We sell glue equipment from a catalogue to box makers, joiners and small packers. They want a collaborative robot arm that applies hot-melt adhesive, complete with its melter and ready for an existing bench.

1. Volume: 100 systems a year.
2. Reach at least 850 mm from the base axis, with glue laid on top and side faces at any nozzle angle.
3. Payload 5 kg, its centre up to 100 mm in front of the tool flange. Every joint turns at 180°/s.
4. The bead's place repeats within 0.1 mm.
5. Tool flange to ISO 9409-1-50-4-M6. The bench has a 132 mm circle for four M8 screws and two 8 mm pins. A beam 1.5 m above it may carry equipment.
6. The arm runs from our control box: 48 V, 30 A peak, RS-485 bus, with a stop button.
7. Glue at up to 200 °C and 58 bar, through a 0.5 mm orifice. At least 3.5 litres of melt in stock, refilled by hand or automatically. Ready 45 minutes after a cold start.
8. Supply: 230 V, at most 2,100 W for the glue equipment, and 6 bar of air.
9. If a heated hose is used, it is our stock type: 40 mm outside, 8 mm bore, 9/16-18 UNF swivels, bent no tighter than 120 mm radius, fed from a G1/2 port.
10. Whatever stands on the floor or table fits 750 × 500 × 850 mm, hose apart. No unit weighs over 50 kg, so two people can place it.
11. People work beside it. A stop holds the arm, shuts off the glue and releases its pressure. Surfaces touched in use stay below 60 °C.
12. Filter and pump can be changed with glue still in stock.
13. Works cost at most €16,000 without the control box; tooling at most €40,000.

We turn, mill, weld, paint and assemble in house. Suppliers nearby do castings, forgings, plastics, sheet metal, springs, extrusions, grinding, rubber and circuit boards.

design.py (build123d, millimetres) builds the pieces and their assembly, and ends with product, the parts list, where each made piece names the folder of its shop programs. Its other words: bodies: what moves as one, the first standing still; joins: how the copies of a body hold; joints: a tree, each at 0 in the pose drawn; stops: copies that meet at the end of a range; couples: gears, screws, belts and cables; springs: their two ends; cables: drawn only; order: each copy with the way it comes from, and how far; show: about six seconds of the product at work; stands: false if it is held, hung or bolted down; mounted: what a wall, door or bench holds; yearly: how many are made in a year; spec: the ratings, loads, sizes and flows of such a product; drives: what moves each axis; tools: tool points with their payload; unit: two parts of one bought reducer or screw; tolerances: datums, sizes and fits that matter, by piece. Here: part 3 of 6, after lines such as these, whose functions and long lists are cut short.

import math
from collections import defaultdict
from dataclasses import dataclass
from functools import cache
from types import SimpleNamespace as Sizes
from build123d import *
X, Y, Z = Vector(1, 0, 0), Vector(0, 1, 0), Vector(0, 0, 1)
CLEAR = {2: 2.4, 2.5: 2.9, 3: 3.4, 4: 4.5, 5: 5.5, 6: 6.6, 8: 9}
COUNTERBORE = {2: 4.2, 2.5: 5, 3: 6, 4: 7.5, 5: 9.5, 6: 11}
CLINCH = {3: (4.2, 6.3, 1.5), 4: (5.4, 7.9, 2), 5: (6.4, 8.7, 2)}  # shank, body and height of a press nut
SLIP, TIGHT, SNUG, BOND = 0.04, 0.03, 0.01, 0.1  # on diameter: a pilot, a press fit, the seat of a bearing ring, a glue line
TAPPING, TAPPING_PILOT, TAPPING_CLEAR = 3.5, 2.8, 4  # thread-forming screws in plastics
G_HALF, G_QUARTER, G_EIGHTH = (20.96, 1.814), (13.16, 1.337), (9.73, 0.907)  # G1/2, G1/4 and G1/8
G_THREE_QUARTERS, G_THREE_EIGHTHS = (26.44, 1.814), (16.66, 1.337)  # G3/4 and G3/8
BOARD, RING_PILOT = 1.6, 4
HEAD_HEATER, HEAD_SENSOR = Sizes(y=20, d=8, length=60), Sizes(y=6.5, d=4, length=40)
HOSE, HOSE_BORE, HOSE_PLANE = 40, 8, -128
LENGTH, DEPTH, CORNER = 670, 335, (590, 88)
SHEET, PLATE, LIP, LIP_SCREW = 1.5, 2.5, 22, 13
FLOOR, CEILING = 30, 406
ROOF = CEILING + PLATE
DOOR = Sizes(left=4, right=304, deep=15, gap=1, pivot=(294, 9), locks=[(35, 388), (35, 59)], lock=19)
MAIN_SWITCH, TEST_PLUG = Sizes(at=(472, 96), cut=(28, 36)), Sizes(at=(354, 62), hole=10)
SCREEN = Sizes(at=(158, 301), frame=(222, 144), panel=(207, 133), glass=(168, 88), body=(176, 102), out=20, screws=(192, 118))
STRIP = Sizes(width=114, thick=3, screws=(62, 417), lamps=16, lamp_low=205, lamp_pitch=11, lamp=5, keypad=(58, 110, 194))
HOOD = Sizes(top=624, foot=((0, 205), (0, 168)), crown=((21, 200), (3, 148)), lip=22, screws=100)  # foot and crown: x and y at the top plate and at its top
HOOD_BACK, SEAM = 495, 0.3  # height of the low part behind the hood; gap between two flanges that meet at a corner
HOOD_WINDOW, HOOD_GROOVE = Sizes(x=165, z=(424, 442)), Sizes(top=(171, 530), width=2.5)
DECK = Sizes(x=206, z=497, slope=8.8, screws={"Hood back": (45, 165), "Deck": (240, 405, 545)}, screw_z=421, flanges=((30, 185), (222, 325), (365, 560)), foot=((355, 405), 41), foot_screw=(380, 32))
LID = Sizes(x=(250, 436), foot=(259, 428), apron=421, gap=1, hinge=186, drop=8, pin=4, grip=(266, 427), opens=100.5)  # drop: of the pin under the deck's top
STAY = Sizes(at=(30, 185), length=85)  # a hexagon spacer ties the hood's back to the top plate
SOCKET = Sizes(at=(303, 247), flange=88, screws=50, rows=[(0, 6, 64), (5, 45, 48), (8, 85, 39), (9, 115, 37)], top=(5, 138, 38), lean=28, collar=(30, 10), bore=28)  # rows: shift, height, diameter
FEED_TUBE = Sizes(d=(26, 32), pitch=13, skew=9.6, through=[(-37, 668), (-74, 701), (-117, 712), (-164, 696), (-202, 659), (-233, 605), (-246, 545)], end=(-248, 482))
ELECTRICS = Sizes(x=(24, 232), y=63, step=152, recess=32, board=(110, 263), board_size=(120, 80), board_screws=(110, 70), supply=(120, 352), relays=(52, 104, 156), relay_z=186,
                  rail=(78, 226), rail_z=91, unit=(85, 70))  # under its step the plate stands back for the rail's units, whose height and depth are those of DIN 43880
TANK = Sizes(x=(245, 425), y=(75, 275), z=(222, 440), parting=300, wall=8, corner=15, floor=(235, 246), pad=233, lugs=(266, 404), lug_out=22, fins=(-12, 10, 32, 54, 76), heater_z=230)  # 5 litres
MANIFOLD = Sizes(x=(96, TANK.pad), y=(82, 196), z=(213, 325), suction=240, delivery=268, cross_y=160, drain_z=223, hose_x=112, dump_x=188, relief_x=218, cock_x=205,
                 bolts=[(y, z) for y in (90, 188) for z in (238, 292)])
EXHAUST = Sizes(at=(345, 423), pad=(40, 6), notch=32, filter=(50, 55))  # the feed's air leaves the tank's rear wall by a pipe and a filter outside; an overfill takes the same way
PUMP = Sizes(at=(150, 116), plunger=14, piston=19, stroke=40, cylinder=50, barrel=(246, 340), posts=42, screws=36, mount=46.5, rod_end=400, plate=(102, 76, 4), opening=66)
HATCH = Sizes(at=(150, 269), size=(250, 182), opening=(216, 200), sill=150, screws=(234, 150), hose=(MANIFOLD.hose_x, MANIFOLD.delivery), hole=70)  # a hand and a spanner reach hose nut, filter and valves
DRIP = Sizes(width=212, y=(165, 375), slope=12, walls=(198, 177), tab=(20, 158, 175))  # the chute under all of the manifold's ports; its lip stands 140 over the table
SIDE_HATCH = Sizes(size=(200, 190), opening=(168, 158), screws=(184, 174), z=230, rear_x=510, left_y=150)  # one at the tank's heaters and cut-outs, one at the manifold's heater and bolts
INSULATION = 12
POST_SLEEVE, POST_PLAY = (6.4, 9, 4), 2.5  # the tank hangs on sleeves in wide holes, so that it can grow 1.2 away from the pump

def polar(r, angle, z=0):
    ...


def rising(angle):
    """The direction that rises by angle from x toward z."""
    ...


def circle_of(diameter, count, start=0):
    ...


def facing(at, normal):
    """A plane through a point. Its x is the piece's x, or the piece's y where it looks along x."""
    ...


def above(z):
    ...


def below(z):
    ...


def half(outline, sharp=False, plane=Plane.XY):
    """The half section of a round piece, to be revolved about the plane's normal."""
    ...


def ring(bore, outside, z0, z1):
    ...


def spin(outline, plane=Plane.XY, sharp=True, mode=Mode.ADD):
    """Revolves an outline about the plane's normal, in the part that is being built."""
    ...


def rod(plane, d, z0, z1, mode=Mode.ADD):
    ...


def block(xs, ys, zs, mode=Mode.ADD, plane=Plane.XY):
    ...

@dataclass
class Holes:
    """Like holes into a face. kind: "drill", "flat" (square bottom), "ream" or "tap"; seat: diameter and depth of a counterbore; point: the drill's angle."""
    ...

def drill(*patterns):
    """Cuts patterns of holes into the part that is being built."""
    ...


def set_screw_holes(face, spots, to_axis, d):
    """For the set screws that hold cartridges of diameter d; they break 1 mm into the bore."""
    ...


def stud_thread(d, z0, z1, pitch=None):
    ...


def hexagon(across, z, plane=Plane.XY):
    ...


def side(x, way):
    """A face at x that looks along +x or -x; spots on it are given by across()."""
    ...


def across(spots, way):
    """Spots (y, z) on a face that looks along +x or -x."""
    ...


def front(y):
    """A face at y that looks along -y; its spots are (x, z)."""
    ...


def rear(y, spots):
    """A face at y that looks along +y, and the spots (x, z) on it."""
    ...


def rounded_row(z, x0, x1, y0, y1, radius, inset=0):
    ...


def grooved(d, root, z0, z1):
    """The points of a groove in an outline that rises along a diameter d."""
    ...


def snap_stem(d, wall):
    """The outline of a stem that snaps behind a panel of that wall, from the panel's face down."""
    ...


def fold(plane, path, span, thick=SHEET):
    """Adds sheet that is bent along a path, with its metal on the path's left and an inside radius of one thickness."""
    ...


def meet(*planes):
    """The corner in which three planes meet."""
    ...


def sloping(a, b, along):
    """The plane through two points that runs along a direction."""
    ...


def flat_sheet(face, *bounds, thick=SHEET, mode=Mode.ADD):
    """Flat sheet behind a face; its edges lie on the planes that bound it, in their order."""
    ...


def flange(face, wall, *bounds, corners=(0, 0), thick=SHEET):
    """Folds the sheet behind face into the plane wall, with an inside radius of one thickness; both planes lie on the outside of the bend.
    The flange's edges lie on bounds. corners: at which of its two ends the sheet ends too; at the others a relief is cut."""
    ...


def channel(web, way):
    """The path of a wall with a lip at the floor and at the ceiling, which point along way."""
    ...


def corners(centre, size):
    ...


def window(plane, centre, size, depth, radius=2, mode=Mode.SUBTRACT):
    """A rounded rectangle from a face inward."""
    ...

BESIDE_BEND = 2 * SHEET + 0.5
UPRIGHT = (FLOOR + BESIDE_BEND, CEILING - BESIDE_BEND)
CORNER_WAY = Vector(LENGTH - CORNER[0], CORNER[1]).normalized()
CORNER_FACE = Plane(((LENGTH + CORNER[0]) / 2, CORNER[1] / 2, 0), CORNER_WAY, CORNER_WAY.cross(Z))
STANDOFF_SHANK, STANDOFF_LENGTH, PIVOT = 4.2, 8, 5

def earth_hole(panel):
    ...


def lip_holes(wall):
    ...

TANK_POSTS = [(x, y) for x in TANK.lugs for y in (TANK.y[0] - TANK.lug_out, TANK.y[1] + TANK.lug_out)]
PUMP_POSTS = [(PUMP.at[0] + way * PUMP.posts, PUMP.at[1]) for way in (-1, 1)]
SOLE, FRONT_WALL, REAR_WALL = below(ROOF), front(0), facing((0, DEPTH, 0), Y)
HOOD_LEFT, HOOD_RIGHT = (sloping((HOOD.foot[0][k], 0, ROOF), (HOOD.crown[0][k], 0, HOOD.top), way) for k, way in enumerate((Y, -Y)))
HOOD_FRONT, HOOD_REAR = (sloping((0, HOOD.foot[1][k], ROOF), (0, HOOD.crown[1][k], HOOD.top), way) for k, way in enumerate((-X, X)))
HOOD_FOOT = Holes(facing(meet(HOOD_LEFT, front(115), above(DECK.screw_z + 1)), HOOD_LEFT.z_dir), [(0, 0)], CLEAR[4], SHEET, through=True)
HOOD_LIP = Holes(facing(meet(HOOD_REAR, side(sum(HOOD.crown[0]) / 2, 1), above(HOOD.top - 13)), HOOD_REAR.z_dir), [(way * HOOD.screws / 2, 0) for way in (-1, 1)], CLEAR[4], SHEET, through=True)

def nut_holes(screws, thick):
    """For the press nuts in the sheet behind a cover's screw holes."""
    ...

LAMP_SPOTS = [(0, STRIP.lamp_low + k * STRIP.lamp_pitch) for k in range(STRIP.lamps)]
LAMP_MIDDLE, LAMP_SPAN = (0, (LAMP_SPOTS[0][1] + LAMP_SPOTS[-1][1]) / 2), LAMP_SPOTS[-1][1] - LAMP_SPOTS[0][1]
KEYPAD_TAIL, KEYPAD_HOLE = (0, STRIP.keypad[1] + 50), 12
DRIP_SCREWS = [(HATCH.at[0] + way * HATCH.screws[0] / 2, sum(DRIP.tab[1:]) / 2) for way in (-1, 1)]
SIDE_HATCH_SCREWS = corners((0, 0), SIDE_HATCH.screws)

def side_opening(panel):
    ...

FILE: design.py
def make_side_hatch():
    with BuildPart() as hatch:
        window(above(SHEET), (0, 0), SIDE_HATCH.size, SHEET, 4, Mode.ADD)
        drill(Holes(above(SHEET), SIDE_HATCH_SCREWS, CLEAR[4], SHEET, through=True), earth_hole("Side hatch"))
    return hatch.part


def make_drip_chute():
    """Leads what is drained, and what drips from hose port, filter and valves, out over the hatch's sill."""
    (inner, lip), (tab, low, high), face = DRIP.y, DRIP.tab, REAR_WALL.offset(SHEET)
    floor = facing((0, DEPTH, HATCH.sill + 0.3), (-Z).rotate(Axis.X, -DRIP.slope))
    start, end = (facing(meet(floor, front(y), side(0, 1)), floor.y_dir) for y in (inner, lip))
    walls, rim = [side(HATCH.at[0] + way * DRIP.width / 2, way) for way in (-1, 1)], sloping((0, inner, DRIP.walls[0]), (0, DEPTH, DRIP.walls[1]), X)
    with BuildPart() as chute:
        flat_sheet(floor, start, walls[0], end, walls[1])
        for wall in walls:
            flange(floor, wall, start, rim, face.offset(-2 * SHEET), corners=(1, 0))
            flange(facing(wall.offset(-SHEET).origin, -wall.z_dir), face, above(low), wall.offset(tab), above(high))
        drill(Holes(*rear(DEPTH + SHEET, DRIP_SCREWS), CLEAR[4], SHEET, through=True))
    return chute.part


JAMB = DOOR.deep


def make_left_panel():
    with BuildPart() as panel:
        fold(Plane.XY, [(0, DEPTH - SHEET - 0.3), (0, JAMB), (20, JAMB)], UPRIGHT)
        fold(Plane.XZ, channel(0, 1), (-JAMB - BESIDE_BEND, LIP + 1 - DEPTH))
        with BuildSketch(Plane.YZ):
            with Locations((70, 362), (70, 90)), GridLocations(1, 14, 1, 5):
                SlotOverall(60, 5)
        extrude(amount=SHEET, mode=Mode.SUBTRACT)
        drill(*lip_holes("Left panel"), earth_hole("Left panel"))
        side_opening("Left panel")
    return panel.part


DOOR_Z = (FLOOR + DOOR.gap, CEILING - DOOR.gap - 0.3)
SCREEN_SCREWS = corners(SCREEN.at, SCREEN.screws)


def make_door():
    with BuildPart() as door:
        fold(Plane.XY, [(DOOR.left, DOOR.deep), (DOOR.left, 0), (DOOR.right, 0), (DOOR.right, DOOR.deep)], (DOOR_Z[0] + BESIDE_BEND, DOOR_Z[1] - BESIDE_BEND))
        fold(Plane.YZ, [(DOOR.deep, DOOR_Z[1]), (0, DOOR_Z[1]), (0, DOOR_Z[0]), (DOOR.deep, DOOR_Z[0])], (DOOR.left + BESIDE_BEND, DOOR.right - BESIDE_BEND))
        window(front(0), SCREEN.at, [v + 2 for v in SCREEN.body], SHEET)
        with BuildSketch(front(0)):
            with Locations(*DOOR.locks):
                Rectangle(DOOR.lock, DOOR.lock)
        extrude(amount=-SHEET, mode=Mode.SUBTRACT)
        drill(earth_hole("Door"), Holes(front(0), SCREEN_SCREWS, CLEAR[4], SHEET, through=True), *[Holes(above(z), [DOOR.pivot], PIVOT + 0.3, SHEET, through=True) for z in (DOOR_Z[0] + SHEET, DOOR_Z[1])])
    return door.part


PLATE_FACE, RECESS_FACE = front(ELECTRICS.y), front(ELECTRICS.y + ELECTRICS.recess)
RELAY_SCREWS = [(x, ELECTRICS.relay_z + way * 24) for x in ELECTRICS.relays for way in (-1, 1)]
DIN_SCREWS = [(x, ELECTRICS.rail_z) for x in (ELECTRICS.rail[0] + 8, ELECTRICS.rail[1] - 8)]
SUPPLY_SCREWS = [(ELECTRICS.supply[0] + way * 27.5, ELECTRICS.supply[1]) for way in (-1, 1)]
EARTH_AT, POWER_HOLE, SIGNAL_HOLE, PLATE_HOLE = (215, 355), (50, ELECTRICS.rail_z), (206, ELECTRICS.relay_z), 30


def make_electrics_plate():
    e = ELECTRICS
    with BuildPart() as plate:
        fold(Plane.YZ, [*channel(e.y, 1)[:2], (e.y, e.step), (e.y + e.recess, e.step), *channel(e.y + e.recess, 1)[2:]], e.x)
        drill(*lip_holes("Electrics plate"), Holes(PLATE_FACE, RELAY_SCREWS + [EARTH_AT], CLINCH[4][0], SHEET, through=True), Holes(RECESS_FACE, DIN_SCREWS, CLINCH[4][0], SHEET, through=True),
              Holes(PLATE_FACE, SUPPLY_SCREWS, CLEAR[3], SHEET, through=True), Holes(PLATE_FACE, corners(e.board, e.board_screws), STANDOFF_SHANK, SHEET, through=True),
              Holes(PLATE_FACE, [SIGNAL_HOLE], PLATE_HOLE, SHEET, through=True), Holes(RECESS_FACE, [POWER_HOLE], PLATE_HOLE, SHEET, through=True))
    return plate.part


def deck_height(x):
    return DECK.z - (x - DECK.x) * math.tan(math.radians(DECK.slope))


STRIP_FACE = CORNER_FACE.offset(STRIP.thick)


def make_corner_strip():
    half_width = STRIP.width / 2
    tops = [deck_height((CORNER_FACE.origin + CORNER_WAY * u).X) - 1 for u in (-half_width, half_width)]
    with BuildPart() as strip:
        with BuildSketch(CORNER_FACE) as outline:
            Polygon((-half_width, FLOOR - PLATE), (half_width, FLOOR - PLATE), (half_width, tops[1]), (-half_width, tops[0]), align=None)
            fillet(outline.vertices(), 3)
        extrude(amount=STRIP.thick)
        drill(Holes(STRIP_FACE, LAMP_SPOTS, STRIP.lamp + 0.6, STRIP.thick, through=True), Holes(STRIP_FACE, [KEYPAD_TAIL], KEYPAD_HOLE + 6, STRIP.thick, through=True),
              Holes(STRIP_FACE, [(0, z) for z in STRIP.screws], CLEAR[5], STRIP.thick, through=True))
    return strip.part


def make_light_guide():
    with BuildPart() as guide:
        window(CORNER_FACE, LAMP_MIDDLE, (10, LAMP_SPAN + 12), 3, mode=Mode.ADD)
        with BuildSketch(CORNER_FACE):
            with Locations(*LAMP_SPOTS):
                Circle(STRIP.lamp / 2)
        extrude(amount=STRIP.thick + 0.5)
    return guide.part


def make_keypad():
    width, low, top = STRIP.keypad
    with BuildPart() as keypad:
        window(STRIP_FACE.offset(1), (0, (low + top) / 2), (width, top - low), 1, 4, Mode.ADD)
        window(STRIP_FACE.offset(1), (0, top - 12), (26, 15), 0.4)  # display
        for key in corners((0, low + 26), (28, 26)):
            window(STRIP_FACE.offset(1.8), key, (17, 17), 0.8, 4, Mode.ADD)
    return keypad.part


def make_board(size, screws):
    with BuildPart() as board:
        with BuildSketch():
            RectangleRounded(*size, 2)
            with Locations(*corners((0, 0), screws)):
                Circle(1.6, mode=Mode.SUBTRACT)
        extrude(amount=BOARD)
    return board.part


# ================================================================ Melter: covers
SLOPE = Plane((DECK.x, 0, DECK.z), rising(-DECK.slope), rising(90 - DECK.slope))  # the deck's top; its x runs down the slope
LID_SPAN = [(x - DECK.x) / math.cos(math.radians(DECK.slope)) for x in LID.x]
HINGE = Plane(SLOPE.from_local_coords((0, LID.hinge, -LID.drop)), Y, SLOPE.x_dir)
SOCKET_SEAT = Plane((*SOCKET.at, deck_height(SOCKET.at[0])), SLOPE.x_dir, SLOPE.z_dir)
FEED_PLANE = Plane((*SOCKET.at, 0), polar(1, FEED_TUBE.skew), polar(1, FEED_TUBE.skew - 90))  # upright; the socket and its tube lie in it
FEED_END = FEED_PLANE.from_local_coords(FEED_TUBE.end)
SOCKET_MOUTH = Plane(FEED_PLANE.from_local_coords((SOCKET.top[0], SOCKET_SEAT.origin.Z + SOCKET.top[1])), FEED_PLANE.z_dir, Z.rotate(Axis((0, 0, 0), FEED_PLANE.z_dir), SOCKET.lean))
SENSOR_SEAT, FULL_LEVEL = facing(FEED_PLANE.from_local_coords((-31, SOCKET_SEAT.origin.Z + 30)), Z), 385  # the level probe hangs from the socket to this height, 55 under the tank's rim
SENSOR_AT = tuple(SENSOR_SEAT.origin)[:2]
SENSOR_ENTRY = (95, 250)
FEED_ELBOW = Sizes(d=28, drop=28, socket=HOOD_BACK - SHEET - FEED_END.Z)  # granulate is blown in through the rear wall by a suction lance in its bin, which is left out
COVER_HOLES = {cover: Holes(*rear(DEPTH, [(x, DECK.screw_z) for x in xs]), CLEAR[4], SHEET, through=True) for cover, xs in DECK.screws.items()}
FEED_HOLE = Holes(*rear(DEPTH, [(FEED_END.X, FEED_END.Z - FEED_ELBOW.drop)]), FEED_ELBOW.d + 2 * BOND, SHEET, through=True)


STAY_HOLES = [Holes(face, [(0, 0)], 4, 10, "tap") for face in (below(0), above(STAY.length))]


def make_stay():
    with BuildPart() as stay:
        extrude(hexagon(8, 0), STAY.length)
        drill(*STAY_HOLES)
    return stay.part


def inside_of(face):
    """Where a flange ends that meets the sheet behind this face at a corner."""
    return face.offset(-SHEET - SEAM)


def make_hood():
    """Three screws hold it; it lifts off the pump and the regulator."""
    top, lintel, sole = above(HOOD.top), above(HOOD_WINDOW.z[1]), SOLE.offset(-SEAM)
    lip_ends = [side(x - way * 6, way) for x, way in zip(HOOD.crown[0], (-1, 1))]
    groove = sloping((HOOD_WINDOW.x, 0, HOOD_WINDOW.z[1]), (HOOD_GROOVE.top[0], 0, HOOD_GROOVE.top[1]), Y)
    with BuildPart() as hood:
        flat_sheet(HOOD_FRONT, HOOD_LEFT, top, HOOD_RIGHT, SOLE, side(HOOD_WINDOW.x, -1), lintel)
        flat_sheet(HOOD_FRONT, groove, above(HOOD_GROOVE.top[1]), groove.offset(HOOD_GROOVE.width), lintel, mode=Mode.SUBTRACT)
        flange(HOOD_FRONT, top, HOOD_LEFT, HOOD_REAR, HOOD_RIGHT, corners=(1, 1))
        flange(top, HOOD_REAR, lip_ends[0], top.offset(-HOOD.lip), lip_ends[1])
        flange(HOOD_FRONT, HOOD_RIGHT, inside_of(top), HOOD_REAR, above(DECK.z - 10), front(25), sole, corners=(1, 1))
        flange(HOOD_FRONT, HOOD_LEFT, inside_of(top), HOOD_REAR, sole, front(2 * PLATE + 1), lintel, corners=(1, 1))
        drill(HOOD_FOOT, HOOD_LIP)
    return hood.part

def make_hood_back():
    """The hood's rear wall, and the low cover behind it."""
    top, wall = above(HOOD_BACK), HOOD_REAR.offset(-2 * SHEET)
    right, sole = side(DECK.x - 1, 1), SOLE.offset(-SEAM)
    with BuildPart() as back:
        flat_sheet(top, HOOD_LEFT, wall, right, REAR_WALL)
        flange(below(HOOD_BACK - SHEET), facing(wall.origin, -wall.z_dir), inside_of(HOOD_LEFT), above(HOOD.top - 2 * SHEET - 1), inside_of(HOOD_RIGHT), corners=(1, 1))
        flange(top, REAR_WALL, HOOD_LEFT, sole, right, corners=(1, 1))
        flange(top, HOOD_LEFT, HOOD_REAR.offset(SEAM), sole, inside_of(REAR_WALL), corners=(1, 1))
        block((HOOD.crown[0][1], DECK.x), (0, meet(HOOD_REAR, top, right).Y + 1), (HOOD_BACK - SHEET, HOOD_BACK), Mode.SUBTRACT)
        drill(Holes(top, [SENSOR_ENTRY], KEYPAD_HOLE, SHEET, through=True), Holes(top, [(FEED_END.X, FEED_END.Y)], FEED_TUBE.d[0] + 1, SHEET, through=True),
              Holes(top, [STAY.at], CLEAR[4], SHEET, through=True), nut_holes(HOOD_LIP, SHEET), FEED_HOLE, COVER_HOLES["Hood back"])
    return back.part


def barbed_socket(mouth, depth):
    """Cuts a socket for the feed tube; its barb bites into the soft wall."""
    d = FEED_TUBE.d[0]
    spin([(0, 1), (d, 1), (d, -3), (d - 1.2, -6), (d, -6), (d, -depth), (0, -depth)], mouth, mode=Mode.SUBTRACT)


def make_feed_elbow():
    up, back = facing(FEED_END, Z), facing(FEED_END - Z * FEED_ELBOW.drop, Y)
    with BuildPart() as elbow:
        rod(up, FEED_TUBE.d[0] + 6, -FEED_ELBOW.drop - FEED_ELBOW.d / 2 - 2, FEED_ELBOW.socket)
        rod(back, FEED_ELBOW.d, 0, DEPTH + 20 - FEED_END.Y)
        barbed_socket(up.offset(FEED_ELBOW.socket), FEED_ELBOW.socket)
        rod(up, FEED_TUBE.d[0] - 4, -FEED_ELBOW.drop - 12, 0, Mode.SUBTRACT)
        rod(back, FEED_TUBE.d[0] - 5, 0, DEPTH + 20 - FEED_END.Y, Mode.SUBTRACT)
    return elbow.part


def across_slope(at):
    return facing(SLOPE.from_local_coords((at, 0, 0)), SLOPE.x_dir)


def apron_edges(gap):
    """The planes that bound the lid's apron in the front wall: left, bottom, right."""
    left, right = (sloping((x - way * gap, 0, LID.apron), SLOPE.from_local_coords((at - way * gap, 0, -2 * SHEET)), Y * way) for x, at, way in zip(LID.foot, LID_SPAN, (1, -1)))
    return left, below(LID.apron - gap), right


# The hinge: the pin runs through two ears of the lid and two of the deck. The lid's tail dips into the deck as it opens.
LID_SIDES, LID_TAIL, EAR = [(LID_SPAN[0] - LID.gap, -1), (LID_SPAN[1] + LID.gap, 1)], LID.hinge + LID.drop, 6.5
DECK_SEAM = [SLOPE.from_local_coords((LID_SIDES[1][0], y, 0)) for y in (LID_TAIL + 4, DEPTH - 4)]  # engraved; it carries the lid's right edge on to the rear
SOCKET_SCREWS = Holes(Plane(SOCKET_SEAT.offset(-SHEET).origin, SLOPE.x_dir, -SLOPE.z_dir), circle_of(SOCKET.screws, 3), TAPPING_CLEAR, SHEET, through=True)


def hinge_ear(at, way):
    flange(SLOPE, facing(across_slope(at).origin, SLOPE.x_dir * way), front(LID.hinge - EAR), SLOPE.offset(-LID.drop - EAR + 1), front(LID.hinge + EAR))


def make_deck(engraved=True):
    left, right, ((foot_from, foot_to), foot) = side(DECK.x, -1), side(LENGTH, 1), DECK.foot
    opening, (exhaust_x, exhaust_z) = [across_slope(at) for at, _ in LID_SIDES], EXHAUST.at
    with BuildPart() as deck:
        flat_sheet(SLOPE, across_slope(0), FRONT_WALL, CORNER_FACE, right, REAR_WALL)
        flange(SLOPE, FRONT_WALL, left, SOLE, side(CORNER[0], 1), corners=(1, 1))
        flange(SLOPE, right, front(CORNER[1]), SOLE, REAR_WALL, corners=(1, 1))
        flange(SLOPE, REAR_WALL, left, SOLE, inside_of(right), corners=(1, 1))
        flat_sheet(SLOPE, opening[0], front(-1), opening[1], front(LID_TAIL + 2), thick=2 * SHEET, mode=Mode.SUBTRACT)
        flat_sheet(FRONT_WALL, *apron_edges(LID.gap), SLOPE.offset(-2 * SHEET), mode=Mode.SUBTRACT)
        flange(FRONT_WALL, SOLE, side(foot_from, -1), front(foot), side(foot_to, 1))  # its screw is reached under the open lid
        for at, way in LID_SIDES:
            hinge_ear(at, -way)
        rod(HINGE, LID.pin + 0.2, LID_SIDES[0][0] - SHEET, LID_SIDES[1][0] + SHEET, Mode.SUBTRACT)
        window(front(DEPTH - SHEET), (exhaust_x, ROOF), (EXHAUST.notch, 2 * (exhaust_z - ROOF) + EXHAUST.notch), SHEET, 12)
        drill(Holes(SOCKET_SEAT, [(0, 0)], SOCKET.bore + 1, SHEET, through=True), SOCKET_SCREWS, COVER_HOLES["Deck"], Holes(above(ROOF + SHEET), [DECK.foot_screw], CLEAR[4], SHEET, through=True),
              Holes(SOCKET_SEAT.shift_origin((*SENSOR_AT, deck_height(SENSOR_AT[0]))), [(0, 0)], 10, SHEET, through=True))
        if engraved:
            block(about(LID_SIDES[1][0], 0.3), [at.Y for at in DECK_SEAM], (-0.25, 0), Mode.SUBTRACT, SLOPE)
    return deck.part


GRIP_SCREWS = Holes(*rear(SHEET, [(x, LID.apron + 9) for x in (LID.grip[0] + 25, LID.grip[1] - 25)]), TAPPING_CLEAR, SHEET, through=True)

# The inner lid: a stainless plate and felt hang in the tank's collar on two studs and ceramic spacers, and a silicone pad shuts the collar's rim.
GASKET = 3
SHIELD = Sizes(at=(132.5, 127), size=(148, 76), pad=(172, 90), under=SHEET + GASKET + INSULATION, studs=100, spacer=(4.3, 8, GASKET + INSULATION))
SHIELD_FACE = Plane(SLOPE.from_local_coords((*SHIELD.at, -SHIELD.under)), SLOPE.x_dir, -SLOPE.z_dir)
SHIELD_SPOTS = [(way * SHIELD.studs / 2, 0) for way in (-1, 1)]


def make_heat_shield():
    with BuildPart() as shield:
        window(SHIELD_FACE.offset(1), (0, 0), SHIELD.size, 1, 4, Mode.ADD)
        drill(Holes(SHIELD_FACE.offset(1), SHIELD_SPOTS, CLEAR[4], 1, through=True))
    return shield.part


def lid_layer(size, lift, thick):
    """A soft layer that lies so far over the inner lid; the spacers pass through it."""
    with BuildPart() as layer:
        with BuildSketch(SHIELD_FACE.offset(-lift)):
            Rectangle(*size)
            with Locations(*SHIELD_SPOTS):
                Rectangle(9, 9, mode=Mode.SUBTRACT)
        extrude(amount=-thick)
    return layer.part


def make_lid_insulation():
    return lid_layer([v - 2 for v in SHIELD.size], 0, INSULATION)


def make_lid_gasket():
    return lid_layer(SHIELD.pad, INSULATION, GASKET)


def make_lid():
    """Its weight keeps it shut against 10 mbar in the tank."""
    with BuildPart() as lid:
        flat_sheet(SLOPE, across_slope(LID_SPAN[0]), FRONT_WALL, across_slope(LID_SPAN[1]), front(LID_TAIL))
        flange(SLOPE, FRONT_WALL, *apron_edges(0), corners=(1, 1))
        for at, way in zip(LID_SPAN, (-1, 1)):
            hinge_ear(at, way)
        rod(HINGE, LID.pin + 0.3, *LID_SPAN, Mode.SUBTRACT)
        drill(GRIP_SCREWS, Holes(SHIELD_FACE.offset(SHEET - SHIELD.under), SHIELD_SPOTS, 4, SHEET, through=True))
    return lid.part


def make_lid_grip():
    with BuildPart() as grip:
        with BuildSketch(side(LID.grip[0], 1).shift_origin((LID.grip[0], 0, LID.apron))) as section:
            Polygon((0, 0), (0, 19), (-10, 15), (-10, 2), align=None)
            fillet(section.vertices().group_by(Axis.X)[0], 2)
        extrude(amount=LID.grip[1] - LID.grip[0], dir=X)
        drill(Holes(GRIP_SCREWS.face.offset(-SHEET), GRIP_SCREWS.spots, TAPPING_PILOT, 8.7, "flat"))
    return grip.part


LID_PIN_LENGTH = round(LID_SPAN[1] - LID_SPAN[0]) + 18


def make_push_on_clip():
    with BuildPart() as clip:
        spin([(LID.pin - TIGHT, 1), (6, 0), (9, 0), (9, 0.3), (6.1, 0.3), (LID.pin - TIGHT, 1.3)])
    return clip.part


def socket_rows(inset):
    (_, height, foot), *rows = SOCKET.rows
    planes = [(SOCKET_SEAT.offset(height), foot)] + [(facing(FEED_PLANE.from_local_coords((shift, SOCKET_SEAT.origin.Z + h)), Z), d) for shift, h, d in rows] + [(SOCKET_MOUTH, SOCKET.top[2])]
    return [Face(Wire.make_circle(min(d - 2 * inset, 34 if inset else d) / 2, Plane(p.origin, FEED_PLANE.z_dir - p.z_dir * FEED_PLANE.z_dir.dot(p.z_dir), p.z_dir))) for p, d in planes]


def make_feed_socket():
    foot = SOCKET.rows[0][1]
    with BuildPart() as socket:
        loft(socket_rows(0))
        loft(socket_rows(7.5), mode=Mode.SUBTRACT)
        spin([(SOCKET.bore, 0), (SOCKET.flange, 0, 0), (SOCKET.flange, foot + 0.5, 2), (34, foot + 0.5, 0)], SOCKET_SEAT, sharp=False)
        latch = Plane(SOCKET_SEAT.location * Rot(0, 0, -35))
        block((SOCKET.flange / 2 - 8, SOCKET.flange / 2 + 26), (-12, 12), (0, foot), plane=latch)  # forked latch tab
        block((SOCKET.flange / 2 + 10, SOCKET.flange / 2 + 26), (-5, 5), (0, foot), Mode.SUBTRACT, latch)
        spin(ring(FEED_TUBE.d[0], SOCKET.collar[0], -1, SOCKET.collar[1]), SOCKET_MOUTH)  # slit collar under the hose clamp
        block((-SOCKET.collar[0], SOCKET.collar[0]), (-1, 1), (0.5, SOCKET.collar[1]), Mode.SUBTRACT, SOCKET_MOUTH)
        barbed_socket(SOCKET_MOUTH, 10)
        rod(SENSOR_SEAT, 14, -22, 0)
        rod(SENSOR_SEAT, 8, -32, 0, Mode.SUBTRACT)
        drill(Holes(SOCKET_SCREWS.face.offset(-SHEET), SOCKET_SCREWS.spots, TAPPING_PILOT, 12.5, "flat"))
    return socket.part


def make_hose_clamp():
    """A worm-drive clamp; its screw lies on the side toward the hood."""
    r, worm = SOCKET.collar[0] / 2, facing((0, -SOCKET.collar[0] / 2 - 4.5, 5), X)
    with BuildPart() as clamp:
        spin(ring(2 * r - TIGHT, 2 * r + 1.6, 0.5, 9.5))
        block((-7, 7), (-r - 4.5, -r - 0.2), (0.5, 9.5))
        rod(worm, 9, -7, 7)
        extrude(hexagon(7, 7, worm), 6)
    return clamp.part


def make_feed_tube():
    root, crest = FEED_TUBE.d
    start, end = SOCKET_MOUTH.offset(SOCKET.collar[1] + 1).origin, FEED_END + Z * 25
    path = Edge.make_spline([start, *map(FEED_PLANE.from_local_coords, FEED_TUBE.through), end], [SOCKET_MOUTH.z_dir, -Z])
    ribs = round(path.length / FEED_TUBE.pitch)
    stations = [(SOCKET_MOUTH.offset(-10).origin, SOCKET_MOUTH.z_dir, root)]
    stations += [(path @ ((k + step) / ribs), path % ((k + step) / ribs), d) for k in range(ribs) for step, d in ((0, root), (0.25, crest), (0.6, crest))]
    stations += [(end, -Z, root), (FEED_END, -Z, root)]
    with BuildPart() as tube:
        loft([Face(Wire.make_circle(d / 2, Plane(at, FEED_PLANE.z_dir, way))) for at, way, d in stations], ruled=True)
        loft([Face(Wire.make_circle(root / 2 - 2, Plane(at, FEED_PLANE.z_dir, way))) for at, way, d in stations if d == root], ruled=True, mode=Mode.SUBTRACT)
    return tube.part


def make_level_sensor():
    """The feed runs while its tip is bare, and stops when the glue covers it; a tip that stays bare gives the low-level alarm."""
    tip = FULL_LEVEL - SENSOR_SEAT.origin.Z
    with BuildPart() as sensor:
        spin([(0, tip), (8 - BOND, tip), (8 - BOND, 0), (11, 0), (11, 12), (0, 12)], sharp=False)
    return sensor.part


SCREEN_SEAT = SCREEN.out - 6


def make_screen_frame():
    with BuildPart() as frame:
        window(front(2 - SCREEN.out), SCREEN.at, SCREEN.frame, SCREEN.out - 2, 6, Mode.ADD)
        chamfer(frame.edges().group_by(Axis.Y)[0], 2)
        window(front(2 - SCREEN.out), SCREEN.at, [v + 0.6 for v in SCREEN.panel], SCREEN.out - 2 - SCREEN_SEAT, 3)
        window(front(-SCREEN_SEAT), SCREEN.at, [v + 2 for v in SCREEN.body], SCREEN_SEAT)
        drill(Holes(front(-SCREEN_SEAT), SCREEN_SCREWS, CLEAR[4], SCREEN_SEAT, through=True))
    return frame.part


PANEL_HOLES = [Holes(*rear(-SCREEN_SEAT, SCREEN_SCREWS), 4, 5.2, "tap", through=True)]


def make_touch_panel():
    with BuildPart() as panel:
        window(front(-SCREEN.out), SCREEN.at, SCREEN.panel, SCREEN.out - SCREEN_SEAT, 3, Mode.ADD)
        window(front(-SCREEN_SEAT), SCREEN.at, SCREEN.body, SCREEN_SEAT + 10, 2, Mode.ADD)
        window(front(-SCREEN.out), SCREEN.at, SCREEN.glass, 1, 1)
        drill(*PANEL_HOLES)
    return panel.part


def make_screen_glass():
    with BuildPart() as glass:
        window(front(-SCREEN.out), SCREEN.at, SCREEN.glass, 1, 1, Mode.ADD)
    return glass.part


def snap_box(size, depth):
    """The body of a unit that snaps into a sheet's cut-out, with a barb on two sides."""
    block((0.2 - size[0] / 2, size[0] / 2 - 0.2), (0.2 - size[1] / 2, size[1] / 2 - 0.2), (-depth, 0))
    for way in (-1, 1):
        with BuildSketch(side(-4, 1)) as barb:
            Polygon((way * (size[1] / 2 - 1), -SHEET), (way * (size[1] / 2 + 0.6), -SHEET), (way * (size[1] / 2 - 1), -SHEET - 8), align=None)
        extrude(barb.sketch, 8, dir=X)


def make_main_switch():
    with BuildPart() as switch:
        window(above(3), (0, 0), [v + 5 for v in MAIN_SWITCH.cut], 3, 4, Mode.ADD)
        snap_box([v - 0.6 for v in MAIN_SWITCH.cut[:1]] + [MAIN_SWITCH.cut[1]], 26)
        with BuildSketch(side(-11, 1)):
            Polygon((-14, 3), (14, 3), (14, 9), (0, 5), (-14, 4), align=None)
        extrude(amount=22, dir=X)
    return switch.part


def make_hole_plug():
    with BuildPart() as plug:
        spin([*snap_stem(TEST_PLUG.hole - 0.3, SHEET)[:-1], (16, 0), (14, 2), (0, 3)])
        rod(Plane.XY, TEST_PLUG.hole - 3, -SHEET - 4, 0, Mode.SUBTRACT)
    return plug.part


LOCK_LENGTH = JAMB + SHEET + 0.5
LOCK_HOLES = [Holes(below(-LOCK_LENGTH - 1.8), [(0, 0)], 4, 8, "tap")]


def make_lock_housing():
    with BuildPart() as housing:
        spin([(0, 0), (28, 0), (25, 3), (0, 3)])
        snap_box((DOOR.lock, DOOR.lock), LOCK_LENGTH - 1)
        rod(Plane.XY, 12.1, -LOCK_LENGTH, 3, Mode.SUBTRACT)
    return housing.part


def make_lock_core():
    with BuildPart() as core:
        rod(Plane.XY, 12, -LOCK_LENGTH, 3)
        block((-3, 3), (-3, 3), (-LOCK_LENGTH - 1.8, -LOCK_LENGTH))
        block((-0.8, 0.8), (-5, 5), (0, 3), Mode.SUBTRACT)
        drill(*LOCK_HOLES)
    return core.part


def make_lock_tongue():
    with BuildPart() as tongue:
        with BuildSketch(above(-LOCK_LENGTH)):
            with Locations((-9, 0)):
                SlotOverall(34, 16)
            Rectangle(6.1, 6.1, mode=Mode.SUBTRACT)
        extrude(amount=-2)
    return tongue.part


# ================================================================ Melter: tank and pump
SUCTION, DELIVERY, DUMP = (PUMP.at[1], MANIFOLD.suction), (PUMP.at[1], MANIFOLD.delivery), (MANIFOLD.cross_y, MANIFOLD.delivery)
EXHAUST_PORT = rear(TANK.y[1], [EXHAUST.at])
TANK_HEATER = Sizes(y=(125, 175, 225), d=10, length=100)
TANK_SENSOR_Y, THERMOSTAT_Y, FUSE_Y, TANK_END = 140, 194, 157, TANK.x[1] + 3
TANK_SET_HOLES = [set_screw_holes(below(TANK.z[0]), [(TANK.x[1] - 5, -y) for y in ys], TANK.heater_z - TANK.z[0], d) for ys, d in ((TANK_HEATER.y, TANK_HEATER.d), ([TANK_SENSOR_Y], HEAD_SENSOR.d))]
TANK_EARTH = Plane((TANK_END, 212, TANK.heater_z), Y, X)
TANK_HOLES = [
    Holes(side(TANK.pad, -1), across(MANIFOLD.bolts, -1), 6, 12, "tap"),
    Holes(side(TANK.pad, -1), across([SUCTION], -1), 9, 22, through=True),
    Holes(side(TANK.pad, -1), across([DUMP], -1), 6, 22, through=True),
    Holes(*EXHAUST_PORT, G_THREE_QUARTERS[0], TANK.wall + EXHAUST.pad[1], "tap", through=True, pitch=G_THREE_QUARTERS[1]),
    Holes(side(TANK_END, 1), [(y, TANK.heater_z) for y in TANK_HEATER.y], TANK_HEATER.d, TANK_HEATER.length, "ream"),
    Holes(side(TANK_END, 1), [(TANK_SENSOR_Y, TANK.heater_z)], HEAD_SENSOR.d, HEAD_SENSOR.length, "ream"),
    Holes(side(TANK_END, 1), [(y, TANK.heater_z) for y in (THERMOSTAT_Y, FUSE_Y, TANK_EARTH.origin.Y)], 4, 7, "tap"),
    Holes(above(TANK.parting), TANK_POSTS, 6, 12, "tap")]
HEATER_PAD = (TANK_HEATER.y[0] - 12, TANK_HEATER.y[-1] + 12)


def drafted(x0, x1, y0, y1, radius, z):
    """Adds a rounded box from the parting to z, with over a degree of draft."""
    inset = abs(z - TANK.parting) * math.tan(math.radians(1.5 if z < TANK.parting else 1.1))
    loft([rounded_row(TANK.parting, x0, x1, y0, y1, radius), rounded_row(z, x0, x1, y0, y1, radius, inset)], ruled=True)


def tank_skin(stock):
    """The casting's outside, with stock on the two pads and the rim."""
    with BuildPart() as skin:
        for z in (TANK.z[0], TANK.z[1] + stock / 2):
            drafted(*TANK.x, *TANK.y, TANK.corner, z)
        drafted(TANK.pad - stock, TANK.x[0] + 10, MANIFOLD.y[0] - 4, MANIFOLD.y[1] + 4, 3, TANK.z[0])
        drafted(TANK.x[1] - 10, TANK_END + stock, *HEATER_PAD, 3, TANK.z[0])
        for x, y in TANK_POSTS:
            drafted(x - 11, x + 11, *((y - 10, TANK.y[0] + 6) if y < TANK.y[0] else (TANK.y[1] - 6, y + 10)), 6, TANK.parting - 18)
    return skin.part


def tank_room(top):
    (x0, x1), (y0, y1), (low, high) = TANK.x, TANK.y, TANK.floor
    with BuildPart() as room:
        extrude(rounded_row(low, x0, x1, y0, y1, TANK.corner + 3, TANK.wall), top - low)
        with BuildSketch(front(y1)):
            Polygon((x0 + TANK.wall + 12, low), (x1, low), (x1, high), align=None)
        extrude(amount=y1 - y0, dir=-Y, mode=Mode.SUBTRACT)
        with BuildSketch(side(EXHAUST.at[0] - EXHAUST.pad[0] / 2, 1)):  # the wall is thicker at the exhaust's thread
            face, thick, low_edge = y1 - TANK.wall, EXHAUST.pad[1], EXHAUST.at[1] - EXHAUST.pad[0] / 2
            Polygon((face, low_edge - 2 * thick), (face, top), (face - thick, top), (face - thick, low_edge), align=None)
        extrude(amount=EXHAUST.pad[0], dir=X, mode=Mode.SUBTRACT)
        for angle in TANK.fins:  # they lead the melt to the outlet
            with BuildSketch(Plane(Vector(x0, SUCTION[0]) + polar(60, angle), polar(1, angle + 90), polar(1, angle))):
                Polygon((-4.5, low - 1), (4.5, low - 1), (2.5, high + 55), (-2.5, high + 55), align=None)
            extrude(amount=92, mode=Mode.SUBTRACT)
    return room.part


TANK_STOCK = 4


def make_tank():
    with BuildPart() as tank:
        add(tank_skin(TANK_STOCK))
        block((TANK.pad, TANK_END), (0, DEPTH), TANK.z, Mode.INTERSECT)
        add(tank_room(TANK.z[1]), mode=Mode.SUBTRACT)
        drill(*TANK_HOLES, *TANK_SET_HOLES)
    return tank.part


TANK_COVER = Sizes(thick=1, x=(TANK.x[0] - 5, TANK.x[1] + 5), walls=(TANK.y[0] - 6, TANK.y[1] + 6), foot=26, top=TANK.z[1] + 0.8 * GASKET, spigot=2)  # collar and chute stand so far through it
COLLAR = Sizes(x=(256, 416), y=(86, 168), under=SHEET + GASKET - 0.9)  # the tank's metal neck; its rim lies so far under the deck's top, and sinks into the lid's pad
CHUTE = Sizes(at=SOCKET.at, d=32, wall=1.5, z=(TANK_COVER.top - TANK_COVER.spigot, 473), sleeve=(40, 460))  # sleeve: its diameter, and the height of its lower end
PROBE_HOLE = 13


def make_tank_cover():
    """Collar and chute are TIG welded into it, tight all round. The screws of the tank's posts draw it onto the gasket on the tank's rim."""
    c = TANK_COVER
    (y0, y1), top = c.walls, above(c.top + c.thick)
    with BuildPart() as cover:
        fold(Plane.YZ, [(y0 - c.foot, ROOF), (y0, ROOF), (y0, c.top), (y1, c.top), (y1, ROOF), (y1 + c.foot, ROOF)], c.x, c.thick)
        block(about(EXHAUST.at[0], EXHAUST.notch), (y1 - c.thick, DEPTH), (ROOF, EXHAUST.at[1] + EXHAUST.notch / 2 - 1), Mode.SUBTRACT)
        window(top, (sum(COLLAR.x) / 2, sum(COLLAR.y) / 2), [b - a + BOND for a, b in (COLLAR.x, COLLAR.y)], c.thick)
        drill(Holes(top, [CHUTE.at], CHUTE.d + BOND, c.thick, through=True), Holes(top, [SENSOR_AT], PROBE_HOLE, c.thick, through=True),
              Holes(above(ROOF + c.thick), TANK_POSTS, POST_SLEEVE[1] + POST_PLAY, c.thick, through=True))
    return cover.part


def make_collar(rear_half):
    """Half of the neck that leads from the lid into the tank."""
    (x0, x1), wall, middle, flat = COLLAR.x, COLLAR.y[rear_half], sum(COLLAR.y) / 2, 3
    path = [(x0, middle), (x0, wall), (x1, wall), (x1, middle)]
    high, low = (round(deck_height(x) - COLLAR.under, 1) for x in (x0 + flat, x1))
    with BuildPart() as collar:
        fold(Plane.XY, path[::-1] if rear_half else path, (TANK_COVER.top - TANK_COVER.spigot, high), TANK_COVER.thick)
        with BuildSketch(front(0)):
            Polygon((x0 + flat, high), (x1 - flat, low), (x1 + 1, low), (x1 + 1, high), align=None)
        extrude(amount=-DEPTH, mode=Mode.SUBTRACT)
    return collar.part


def make_feed_chute():
    with BuildPart() as chute:
        spin(ring(CHUTE.d - 2 * CHUTE.wall, CHUTE.d, *CHUTE.z))
    return chute.part


def make_chute_sleeve():
    """A mitred piece of hose that seals the chute to the deck."""
    with BuildPart() as sleeve:
        spin(ring(CHUTE.d - 0.4, CHUTE.sleeve[0], CHUTE.sleeve[1], DECK.z), facing((*CHUTE.at, 0), Z))
        split(bisect_by=SLOPE.offset(0.6 - SHEET), keep=Keep.BOTTOM)
    return sleeve.part


def make_tank_gasket():
    """Drawn at its free thickness; the cover squeezes it by a fifth. It lies round the feet of collar and chute."""
    zs, play = (TANK_COVER.top - GASKET, TANK_COVER.top), 0.5
    with BuildPart() as gasket:
        block(TANK.x, TANK.y, zs)
        block((COLLAR.x[0] - play, COLLAR.x[1] + play), (COLLAR.y[0] - play, CHUTE.at[1] + CHUTE.d / 2 + play), zs, Mode.SUBTRACT)
    return gasket.part


EXHAUST_THREAD = stud_thread(G_THREE_QUARTERS[0], 0, -TANK.wall - EXHAUST.pad[1], G_THREE_QUARTERS[1])


def make_exhaust_filter():
    """A can of pleated mesh on its pipe, measured from the tank's wall; it is screwed in by hand from outside."""
    (d, length), pipe, start, out = EXHAUST.filter, G_THREE_QUARTERS[0], -TANK.wall - EXHAUST.pad[1], DEPTH - TANK.y[1] + 10
    with BuildPart() as can:
        spin([(22, start), (pipe, start), (pipe, out), (d, out), (d, out + length), (0, out + length), (0, out + length - 1), (d - 2, out + length - 1), (d - 2, out + 1), (22, out + 1)])
        with Locations(*[facing((0, 0, out + length * k / 4), polar(1, angle)) for k in (1, 2, 3) for angle in range(0, 180, 45)]):
            Cylinder(5, d + 2, mode=Mode.SUBTRACT)
    return can.part


def felt_panel(xs, ys, zs, *openings):
    """A panel of insulation; openings are boxes like the panel's own."""
    with BuildPart() as panel:
        block(xs, ys, zs)
        for opening in openings:
            block(*opening, Mode.SUBTRACT)
    return panel.part


def about(centre, size):
    return centre - size / 2, centre + size / 2


def make_cover_insulation():
    """All round the collar; at the low end it leaves room for the lid's tail."""
    zs = (TANK_COVER.top + TANK_COVER.thick, TANK_COVER.top + TANK_COVER.thick + INSULATION)
    return felt_panel(TANK_COVER.x, TANK_COVER.walls, zs, ((SENSOR_AT[0] - 11, CHUTE.at[0] + CHUTE.d / 2 + 3), about(CHUTE.at[1], CHUTE.d + 6), zs),
                      (*[(a - 0.5, b + 0.5) for a, b in (COLLAR.x, COLLAR.y)], zs), ((sum(TANK.x) / 2, TANK_COVER.x[1]), (LID.hinge - 6, LID_TAIL + 6), zs))


def make_cover_end_insulation():
    return felt_panel(about(0, INSULATION), TANK_COVER.walls, (ROOF, TANK_COVER.top + TANK_COVER.thick))


def make_wall_insulation():
    """On the tank's wall above and beside the manifold's pad."""
    xs = (TANK.pad, TANK.x[0])
    return felt_panel(xs, TANK.y, (TANK.z[0], CEILING - 4), (xs, (TANK.y[0], MANIFOLD.y[1] + 5), (TANK.z[0], TANK.parting + 1)))


def make_manifold_insulation(face):
    """The rear stays bare for the hose, the filter and the valves; windows leave the bolts, the heater and the cock free."""
    m = MANIFOLD
    left, low, top = (m.x[0] - INSULATION, m.x[0]), (m.z[0] - INSULATION, m.z[0]), (m.z[1], m.z[1] + INSULATION)
    return felt_panel(*{
        "front": [(left[0], m.x[1]), (m.y[0] - INSULATION, m.y[0]), (low[0], top[1])],
        "side": [left, m.y, (low[0], top[1]), (left, (MANIFOLD_HEATER[0] - 8, m.cross_y + 10), (MANIFOLD_HEATER[1] - 17, m.delivery + 10)),
                 *[(left, about(y, 16), about(z, 16)) for y, z in m.bolts]],
        "floor": [m.x, m.y, low, (about(m.cock_x, 26), about(PUMP.at[1], 26), low)],
        "top": [m.x, m.y, top, ((m.x[0], PUMP_POSTS[1][0] + 10), (m.y[0], PUMP.at[1] + BARREL_FLANGE.d / 2 + 2), top)]}[face])


def make_side_insulation():
    """About the middle of the tank's wall; the lugs pass through it."""
    with BuildPart() as panel:
        with BuildSketch(front(0)):
            with Locations((0, (TANK.z[0] + CEILING - 4) / 2)):
                Rectangle(TANK.x[1] - TANK.x[0] + 6, CEILING - 4 - TANK.z[0])
            with Locations(*[(x - sum(TANK.x) / 2, TANK.parting - 9) for x in TANK.lugs]):
                Rectangle(24, 20, mode=Mode.SUBTRACT)
        extrude(amount=INSULATION)
    return panel.part


def make_end_insulation():
    return felt_panel((TANK_END, TANK_END + INSULATION), TANK.y, (TANK.heater_z + 14, CEILING - 4))


def make_floor_insulation():
    return felt_panel((TANK.x[0], TANK.x[1] - 12), TANK.y, (TANK.z[0] - INSULATION, TANK.z[0]))


# The melt comes past the shut-off cock, through the check valve in the barrel's foot, through the piston, and down round the barrel. From there it goes through the filter to the hose,
# or back to the tank: through the relief valve above 65 bar, and through the dump valve whenever the pump's air is off. The drain lies under the barrel, where there is no pressure.
# Springs hold check valve and dump valve shut against the tank's head (0.02 bar), so the tank doesn't run out at an open port; with the cock shut, the pump is drawn from a full tank.
MANIFOLD_TOP, MANIFOLD_BOLT_SEAT = above(MANIFOLD.z[1]), 20
CHECK_VALVE, EXPANDER = Sizes(thread=(24, 1.5), length=6), 8  # the expander plug is set on a step of the delivery drilling, and the tank's pad backs it
TANK_RING = (14, 2)
BARREL_SEAT = Sizes(neck=36, jacket=263, foot=30, floor=232)  # the barrel's two diameters, and how far down the manifold has each
LEAD_IN = Sizes(angle=20, length=2)  # the cones over which the barrel's O-rings enter their bores
LEAD_INS = [(BARREL_SEAT.neck, MANIFOLD.z[1]), (BARREL_SEAT.foot, BARREL_SEAT.jacket)]
FILTER, COCK = Sizes(d=19, length=56, thread=12), Sizes(d=14, length=36)
DUMP_VALVE, RELIEF_VALVE = Sizes(chamber=(16, 42), seat=(12, 52), out=50), Sizes(chamber=(11.5, 42), seat=(9, 52), out=30)
BARREL_SCREWS = corners(PUMP.at, (PUMP.screws, PUMP.screws))
MANIFOLD_HEATER = (150, 243)
HOSE_PORT, FILTER_PORT, DUMP_PORT, RELIEF_PORT = (rear(MANIFOLD.y[1], [(x, MANIFOLD.delivery)]) for x in (MANIFOLD.hose_x, PUMP.at[0], MANIFOLD.dump_x, MANIFOLD.relief_x))
CROSS_PORT, COCK_PORT = (side(MANIFOLD.x[0], -1), across([DUMP], -1)), (below(MANIFOLD.z[0]), [(MANIFOLD.cock_x, -PUMP.at[1])])
DRAIN_PORT = rear(MANIFOLD.y[1], [(PUMP.at[0], MANIFOLD.drain_z)])
HEATER_KEEPER = Holes(side(MANIFOLD.x[0], -1), across([(MANIFOLD_HEATER[0], MANIFOLD_HEATER[1] - 9)], -1), 4, 8, "tap")  # its washer laps over the heater's end
MANIFOLD_HOLES = [
    Holes(MANIFOLD_TOP, [PUMP.at], BARREL_SEAT.neck, MANIFOLD.z[1] - BARREL_SEAT.jacket, "flat"),
    Holes(MANIFOLD_TOP, [PUMP.at], BARREL_SEAT.foot, MANIFOLD.z[1] - BARREL_SEAT.floor, "flat"),
    Holes(MANIFOLD_TOP, [PUMP.at], 12, MANIFOLD.z[1] - MANIFOLD.drain_z + 3),
    Holes(MANIFOLD_TOP, BARREL_SCREWS, 5, 10, "tap"),
    Holes(MANIFOLD_TOP, PUMP_POSTS, 6, 12, "tap"),
    Holes(side(MANIFOLD.x[0], -1), across(MANIFOLD.bolts, -1), COUNTERBORE[6], MANIFOLD.x[1] - MANIFOLD.x[0] - MANIFOLD_BOLT_SEAT, "flat"),
    Holes(side(MANIFOLD.x[0], -1), across([MANIFOLD_HEATER], -1), TANK_HEATER.d, TANK_HEATER.length, "ream"),
    HEATER_KEEPER,
    Holes(*CROSS_PORT, G_EIGHTH[0], 10, "tap", pitch=G_EIGHTH[1]),
    Holes(*CROSS_PORT, 6, PUMP.at[0] - MANIFOLD.x[0] - 4),
    Holes(side(MANIFOLD.x[1], 1), MANIFOLD.bolts, CLEAR[6], MANIFOLD_BOLT_SEAT, through=True),
    Holes(side(MANIFOLD.x[1], 1), [SUCTION, DUMP], TANK_RING[0] + 2 * TANK_RING[1] + 0.5, 0.8 * TANK_RING[1], "flat"),
    Holes(side(MANIFOLD.x[1], 1), [SUCTION], 9, MANIFOLD.x[1] - PUMP.at[0] - 10),
    Holes(side(MANIFOLD.x[1], 1), [DELIVERY], EXPANDER, EXPANDER, "flat"),
    Holes(side(MANIFOLD.x[1], 1), [DELIVERY], EXPANDER - 1, MANIFOLD.x[1] - PUMP.at[0] - 10),
    Holes(side(MANIFOLD.x[1], 1), [DUMP], 6, MANIFOLD.x[1] - MANIFOLD.dump_x),
    *[Holes(*port, G_HALF[0], depth, "tap", pitch=G_HALF[1]) for port, depth in ((HOSE_PORT, 13), (FILTER_PORT, FILTER.thread + 3), (DUMP_PORT, 13))],
    *[Holes(*port, G_QUARTER[0], 12, "tap", pitch=G_QUARTER[1]) for port in (RELIEF_PORT, DRAIN_PORT)],
    Holes(*HOSE_PORT, HOSE_BORE, MANIFOLD.y[1] - MANIFOLD.cross_y + 3),
    Holes(*FILTER_PORT, FILTER.d, FILTER.length, "flat"),
    Holes(*FILTER_PORT, 8, MANIFOLD.y[1] - PUMP.at[1] - 10),
    *[Holes(*port, *size, "flat") for port, valve in ((DUMP_PORT, DUMP_VALVE), (RELIEF_PORT, RELIEF_VALVE)) for size in (valve.chamber, valve.seat)],
    *[Holes(*port, 7, MANIFOLD.y[1] - PUMP.at[1]) for port in (DUMP_PORT, RELIEF_PORT, DRAIN_PORT)],
    Holes(*COCK_PORT, G_THREE_EIGHTHS[0], 12, "tap", pitch=G_THREE_EIGHTHS[1]),
    Holes(*COCK_PORT, COCK.d, COCK.length, "flat")]


def make_manifold():
    with BuildPart() as manifold:
        block(MANIFOLD.x, MANIFOLD.y, MANIFOLD.z)
        drill(*MANIFOLD_HOLES)
        for d, z in LEAD_INS:
            flare = 2 * LEAD_IN.length * math.tan(math.radians(LEAD_IN.angle))
            spin([(0, 0), (d + flare, 0), (d, -LEAD_IN.length), (0, -LEAD_IN.length)], facing((*PUMP.at, z), Z), mode=Mode.SUBTRACT)
    return manifold.part


def make_check_valve():
    """Screws into the barrel's foot, and comes out with the pump; its ball and spring aren't drawn."""
    thread, tip = CHECK_VALVE.thread[0], 0.5 - CHECK_VALVE.length
    with BuildPart() as valve:
        spin([(0, tip), (thread, tip), (thread, 0), (thread + 4, 0), (thread + 4, 2), (0, 2)], sharp=False)
        extrude(hexagon(17, 2), 8)
        Hole(4.5)
    return valve.part


def make_relief_valve():
    """Drawn shut; its spring isn't drawn."""
    (d, depth), thread = RELIEF_VALVE.seat, G_QUARTER[0]
    with BuildPart() as valve:
        spin([(5, 1 - depth), (d - SLIP, 1 - depth), (d - SLIP, -10), (thread, -10), (thread, 0), (0, 0), (0, 10 - depth), (5, 10 - depth)])
        extrude(hexagon(17, 0), RELIEF_VALVE.out)
        rod(facing((0, 0, MANIFOLD.cross_y - MANIFOLD.y[1]), X), 4, -d, d, Mode.SUBTRACT)
    return valve.part


def make_cock():
    """Drawn open; a quarter turn of a hexagon key shuts it."""
    thread = G_THREE_EIGHTHS[0]
    with BuildPart() as cock:
        spin([(0, 1 - COCK.length), (COCK.d - SLIP, 1 - COCK.length), (COCK.d - SLIP, -10), (thread, -10), (thread, 0), (0, 0)])
        extrude(hexagon(19, 0), 10)
        extrude(hexagon(6, 10), -6, mode=Mode.SUBTRACT)
        rod(facing((0, 0, MANIFOLD.z[0] - MANIFOLD.suction), X), 9, -COCK.d, COCK.d, Mode.SUBTRACT)
    return cock.part


def port_thread(thread, length):
    return stud_thread(thread[0], 0, -length, thread[1])

def make_filter():
    """A thimble of mesh on its screw plug. Its open end seals round the inlet, so the melt must pass the mesh, and the dirt comes out with it."""
    nose, plug, thread = -FILTER.length, -FILTER.thread, G_HALF[0]
    with BuildPart() as screen:
        spin([(12, nose), (FILTER.d - SLIP, nose), (FILTER.d - SLIP, nose + 4), (13, nose + 4), (13, plug), (thread, plug), (thread, 0), (26, 0), (26, 4), (0, 4), (0, plug - 2), (12, plug - 2)])
        extrude(hexagon(19, 4), 8)
        with Locations(*[facing((0, 0, z), way) for z in range(nose + 8, plug - 4, 6) for way in (X, Y)]):
            Cylinder(2, FILTER.d, mode=Mode.SUBTRACT)
    return screen.part


def make_dump_valve():
    """Drawn shut. Air on its piston holds it so; without air it opens at 0.3 bar against a light spring, which isn't drawn."""
    (d, depth), thread, out = DUMP_VALVE.seat, G_HALF[0], DUMP_VALVE.out
    with BuildPart() as valve:
        spin([(6, 1 - depth), (d - SLIP, 1 - depth), (d - SLIP, -10), (thread, -10), (thread, 0), (14, 0), (14, 22), (38, 22), (38, out - 6), (11, out - 6), (11, out), (0, out), (0, 10 - depth), (6, 10 - depth)])
        extrude(hexagon(24, 0), 6)
        rod(facing((0, 0, MANIFOLD.cross_y - MANIFOLD.y[1]), X), 4, -d, d, Mode.SUBTRACT)
    return valve.part


def make_drain_valve():
    """Drawn shut; a hexagon key opens it."""
    stem = facing((0, 0, 26), -Y)
    with BuildPart() as valve:
        spin([(6, -10), (G_QUARTER[0], -10), (G_QUARTER[0], 0), (10, 0), (10, 46), (6, 46), (6, 30), (0, 30), (0, 22), (6, 22)])
        extrude(hexagon(19, 0), 36)
        rod(stem, 12, 6, 18)
        extrude(hexagon(5, 18, stem), -5, mode=Mode.SUBTRACT)
        rod(Plane.XY, 6, 0, 22, Mode.SUBTRACT)
        rod(Plane.XY, 6, 30, 36, Mode.SUBTRACT)
    return valve.part


def make_screw_plug():
    with BuildPart() as plug:  # DIN 908, G1/8
        spin([(0, -8), (G_EIGHTH[0], -8, 0.6), (G_EIGHTH[0], 0), (14, 0, 0), (14, 3), (0, 3)], sharp=False)
        extrude(hexagon(5, 3), -5, mode=Mode.SUBTRACT)
    return plug.part


ROD_SEAL = Sizes(d=24, z=326, groove=(25.2, 336, 337.2))  # a ring in the groove takes the 1.9 kN with which the glue lifts the seal
BARREL_FLANGE = Sizes(d=60, top=MANIFOLD.z[1] + 8, body=32)
PUMP_CHAMBER, PUMP_PORT = 316, 311  # top of the piston's bore, and the ports under it
BARREL_RINGS = [(BARREL_SEAT.foot, 257.5), (BARREL_SEAT.neck, 320.5)]  # O-rings of 2 mm cord: the bore that each seals, and its height
BARREL_GROOVES = [(d - 3.2, z - 1.4, z + 1.4) for d, z in BARREL_RINGS]
BARREL_FOOT, BARREL_NECK = BARREL_SEAT.foot - 2 * SLIP, BARREL_SEAT.neck - SLIP
FOOT_THREAD = Holes(below(PUMP.barrel[0]), [(0, 0)], CHECK_VALVE.thread[0], CHECK_VALVE.length + 2, "tap", pitch=CHECK_VALVE.thread[1])
BARREL = [(PUMP.piston, PUMP.barrel[0] + FOOT_THREAD.drilled + 1), (FOOT_THREAD.core, PUMP.barrel[0] + FOOT_THREAD.drilled), (FOOT_THREAD.core, PUMP.barrel[0], 0), (BARREL_FOOT, PUMP.barrel[0], 1), *grooved(BARREL_FOOT, *BARREL_GROOVES[0]), (BARREL_FOOT, PUMP_CHAMBER), (BARREL_NECK, PUMP_CHAMBER, 1),
          *grooved(BARREL_NECK, *BARREL_GROOVES[1]), (BARREL_NECK, MANIFOLD.z[1]), (BARREL_FLANGE.d, MANIFOLD.z[1]), (BARREL_FLANGE.d, BARREL_FLANGE.top),
          (BARREL_FLANGE.body, BARREL_FLANGE.top), (BARREL_FLANGE.body, PUMP.barrel[1]), (ROD_SEAL.d, PUMP.barrel[1]), (ROD_SEAL.d, ROD_SEAL.groove[2], 0), ROD_SEAL.groove[::2], ROD_SEAL.groove[:2],
          (ROD_SEAL.d, ROD_SEAL.groove[1], 0), (ROD_SEAL.d, ROD_SEAL.z), (PUMP.plunger, ROD_SEAL.z), (PUMP.plunger, PUMP_CHAMBER), (PUMP.piston, PUMP_CHAMBER)]
BARREL_HOLES = [Holes(above(BARREL_FLANGE.top), corners((0, 0), (PUMP.screws, PUMP.screws)), CLEAR[5], 8, through=True)]


def pump_port(d):
    return Holes(facing((0, d / 2, PUMP_PORT), Y), [(0, 0)], 5, d, through=True)


def make_pump_barrel():
    with BuildPart() as barrel:
        revolve(half(BARREL), Axis.Z)
        rod(FOOT_THREAD.face, FOOT_THREAD.d, -FOOT_THREAD.depth, 0, Mode.SUBTRACT)
        drill(*BARREL_HOLES, pump_port(BARREL_SEAT.foot))
    return barrel.part


def make_rod_seal():
    """A seal with its backing washer."""
    with BuildPart() as seal:
        spin(ring(PUMP.plunger - 1, ROD_SEAL.d + 0.6, ROD_SEAL.z, ROD_SEAL.groove[1]), sharp=False)
    return seal.part


def make_spiral_ring():
    d, low, top = ROD_SEAL.groove
    with BuildPart() as clip:
        spin(ring(d - 4.4, d, low + 0.1, top))
    return clip.part


CLAW = Sizes(d=26, low=PUMP.rod_end - 18, slot=8, tee=15, z=(PUMP.rod_end - 12, PUMP.rod_end - 6), stud=12)
PISTON_AT, PISTON_VALVE = [PUMP.barrel[0] + CHECK_VALVE.length + PUMP.stroke + h for h in (0, 16)], Sizes(thread=(12, 1.5), length=9, collar=(15, 1.5))
PLUNGER_NECK, PLUNGER_HEAD = (CLAW.slot - 1.5, CLAW.low - 1, CLAW.z[0] + 0.1), CLAW.tee - 1.5
PLUNGER = [(0, PISTON_AT[0]), (PUMP.piston - SLIP, PISTON_AT[0]), (PUMP.piston - SLIP, PISTON_AT[1], 1), (PUMP.plunger - SLIP, PISTON_AT[1]), (PUMP.plunger - SLIP, PLUNGER_NECK[1] - 1), (PLUNGER_HEAD, PLUNGER_NECK[1]),
           PLUNGER_NECK[:2], PLUNGER_NECK[::2], (PLUNGER_HEAD, PLUNGER_NECK[2], 0), (PLUNGER_HEAD, CLAW.z[1], 1), (0, CLAW.z[1])]
PLUNGER_HOLES = [Holes(below(PISTON_AT[0]), [(0, 0)], PISTON_VALVE.thread[0], PISTON_VALVE.length + 2.5, "tap", seat=(PISTON_VALVE.collar[0] + 1, PISTON_VALVE.collar[1]), pitch=PISTON_VALVE.thread[1]),
                 Holes(below(PISTON_AT[0]), [(0, 0)], 6, PUMP_PORT + 2 - PISTON_AT[0])]
PISTON_VALVE_THREAD = stud_thread(PISTON_VALVE.thread[0], -PISTON_VALVE.collar[1], -PISTON_VALVE.length, PISTON_VALVE.thread[1])


def make_plunger():
    """Its piston has about twice the area of its rod, and seals by its ground fit. Going down, the melt passes the valve in it."""
    with BuildPart() as plunger:
        revolve(half(PLUNGER), Axis.Z)
        drill(*PLUNGER_HOLES, pump_port(PUMP.plunger))
    return plunger.part


def make_piston_valve():
    """Its collar is tightened on the floor of a counterbore, and lies flush with the piston's face."""
    thread, (collar, thick) = PISTON_VALVE.thread[0], PISTON_VALVE.collar
    with BuildPart() as valve:
        spin([(0, -PISTON_VALVE.length), (thread, -PISTON_VALVE.length), (thread, -thick), (collar, -thick, 0), (collar, 0), (0, 0)], sharp=False)
        extrude(hexagon(6, 0), -4, mode=Mode.SUBTRACT)
        Hole(3)
    return valve.part


CLAW_OUTLINE = [(0, CLAW.low), (CLAW.d, CLAW.low), (CLAW.d, PUMP.rod_end), (8, PUMP.rod_end), (8, PUMP.rod_end + 3), (10, PUMP.rod_end + 3, 0), (10, PUMP.rod_end + CLAW.stud, 1), (0, PUMP.rod_end + CLAW.stud)]
CLAW_THREAD = stud_thread(10, PUMP.rod_end + 3, PUMP.rod_end + CLAW.stud)
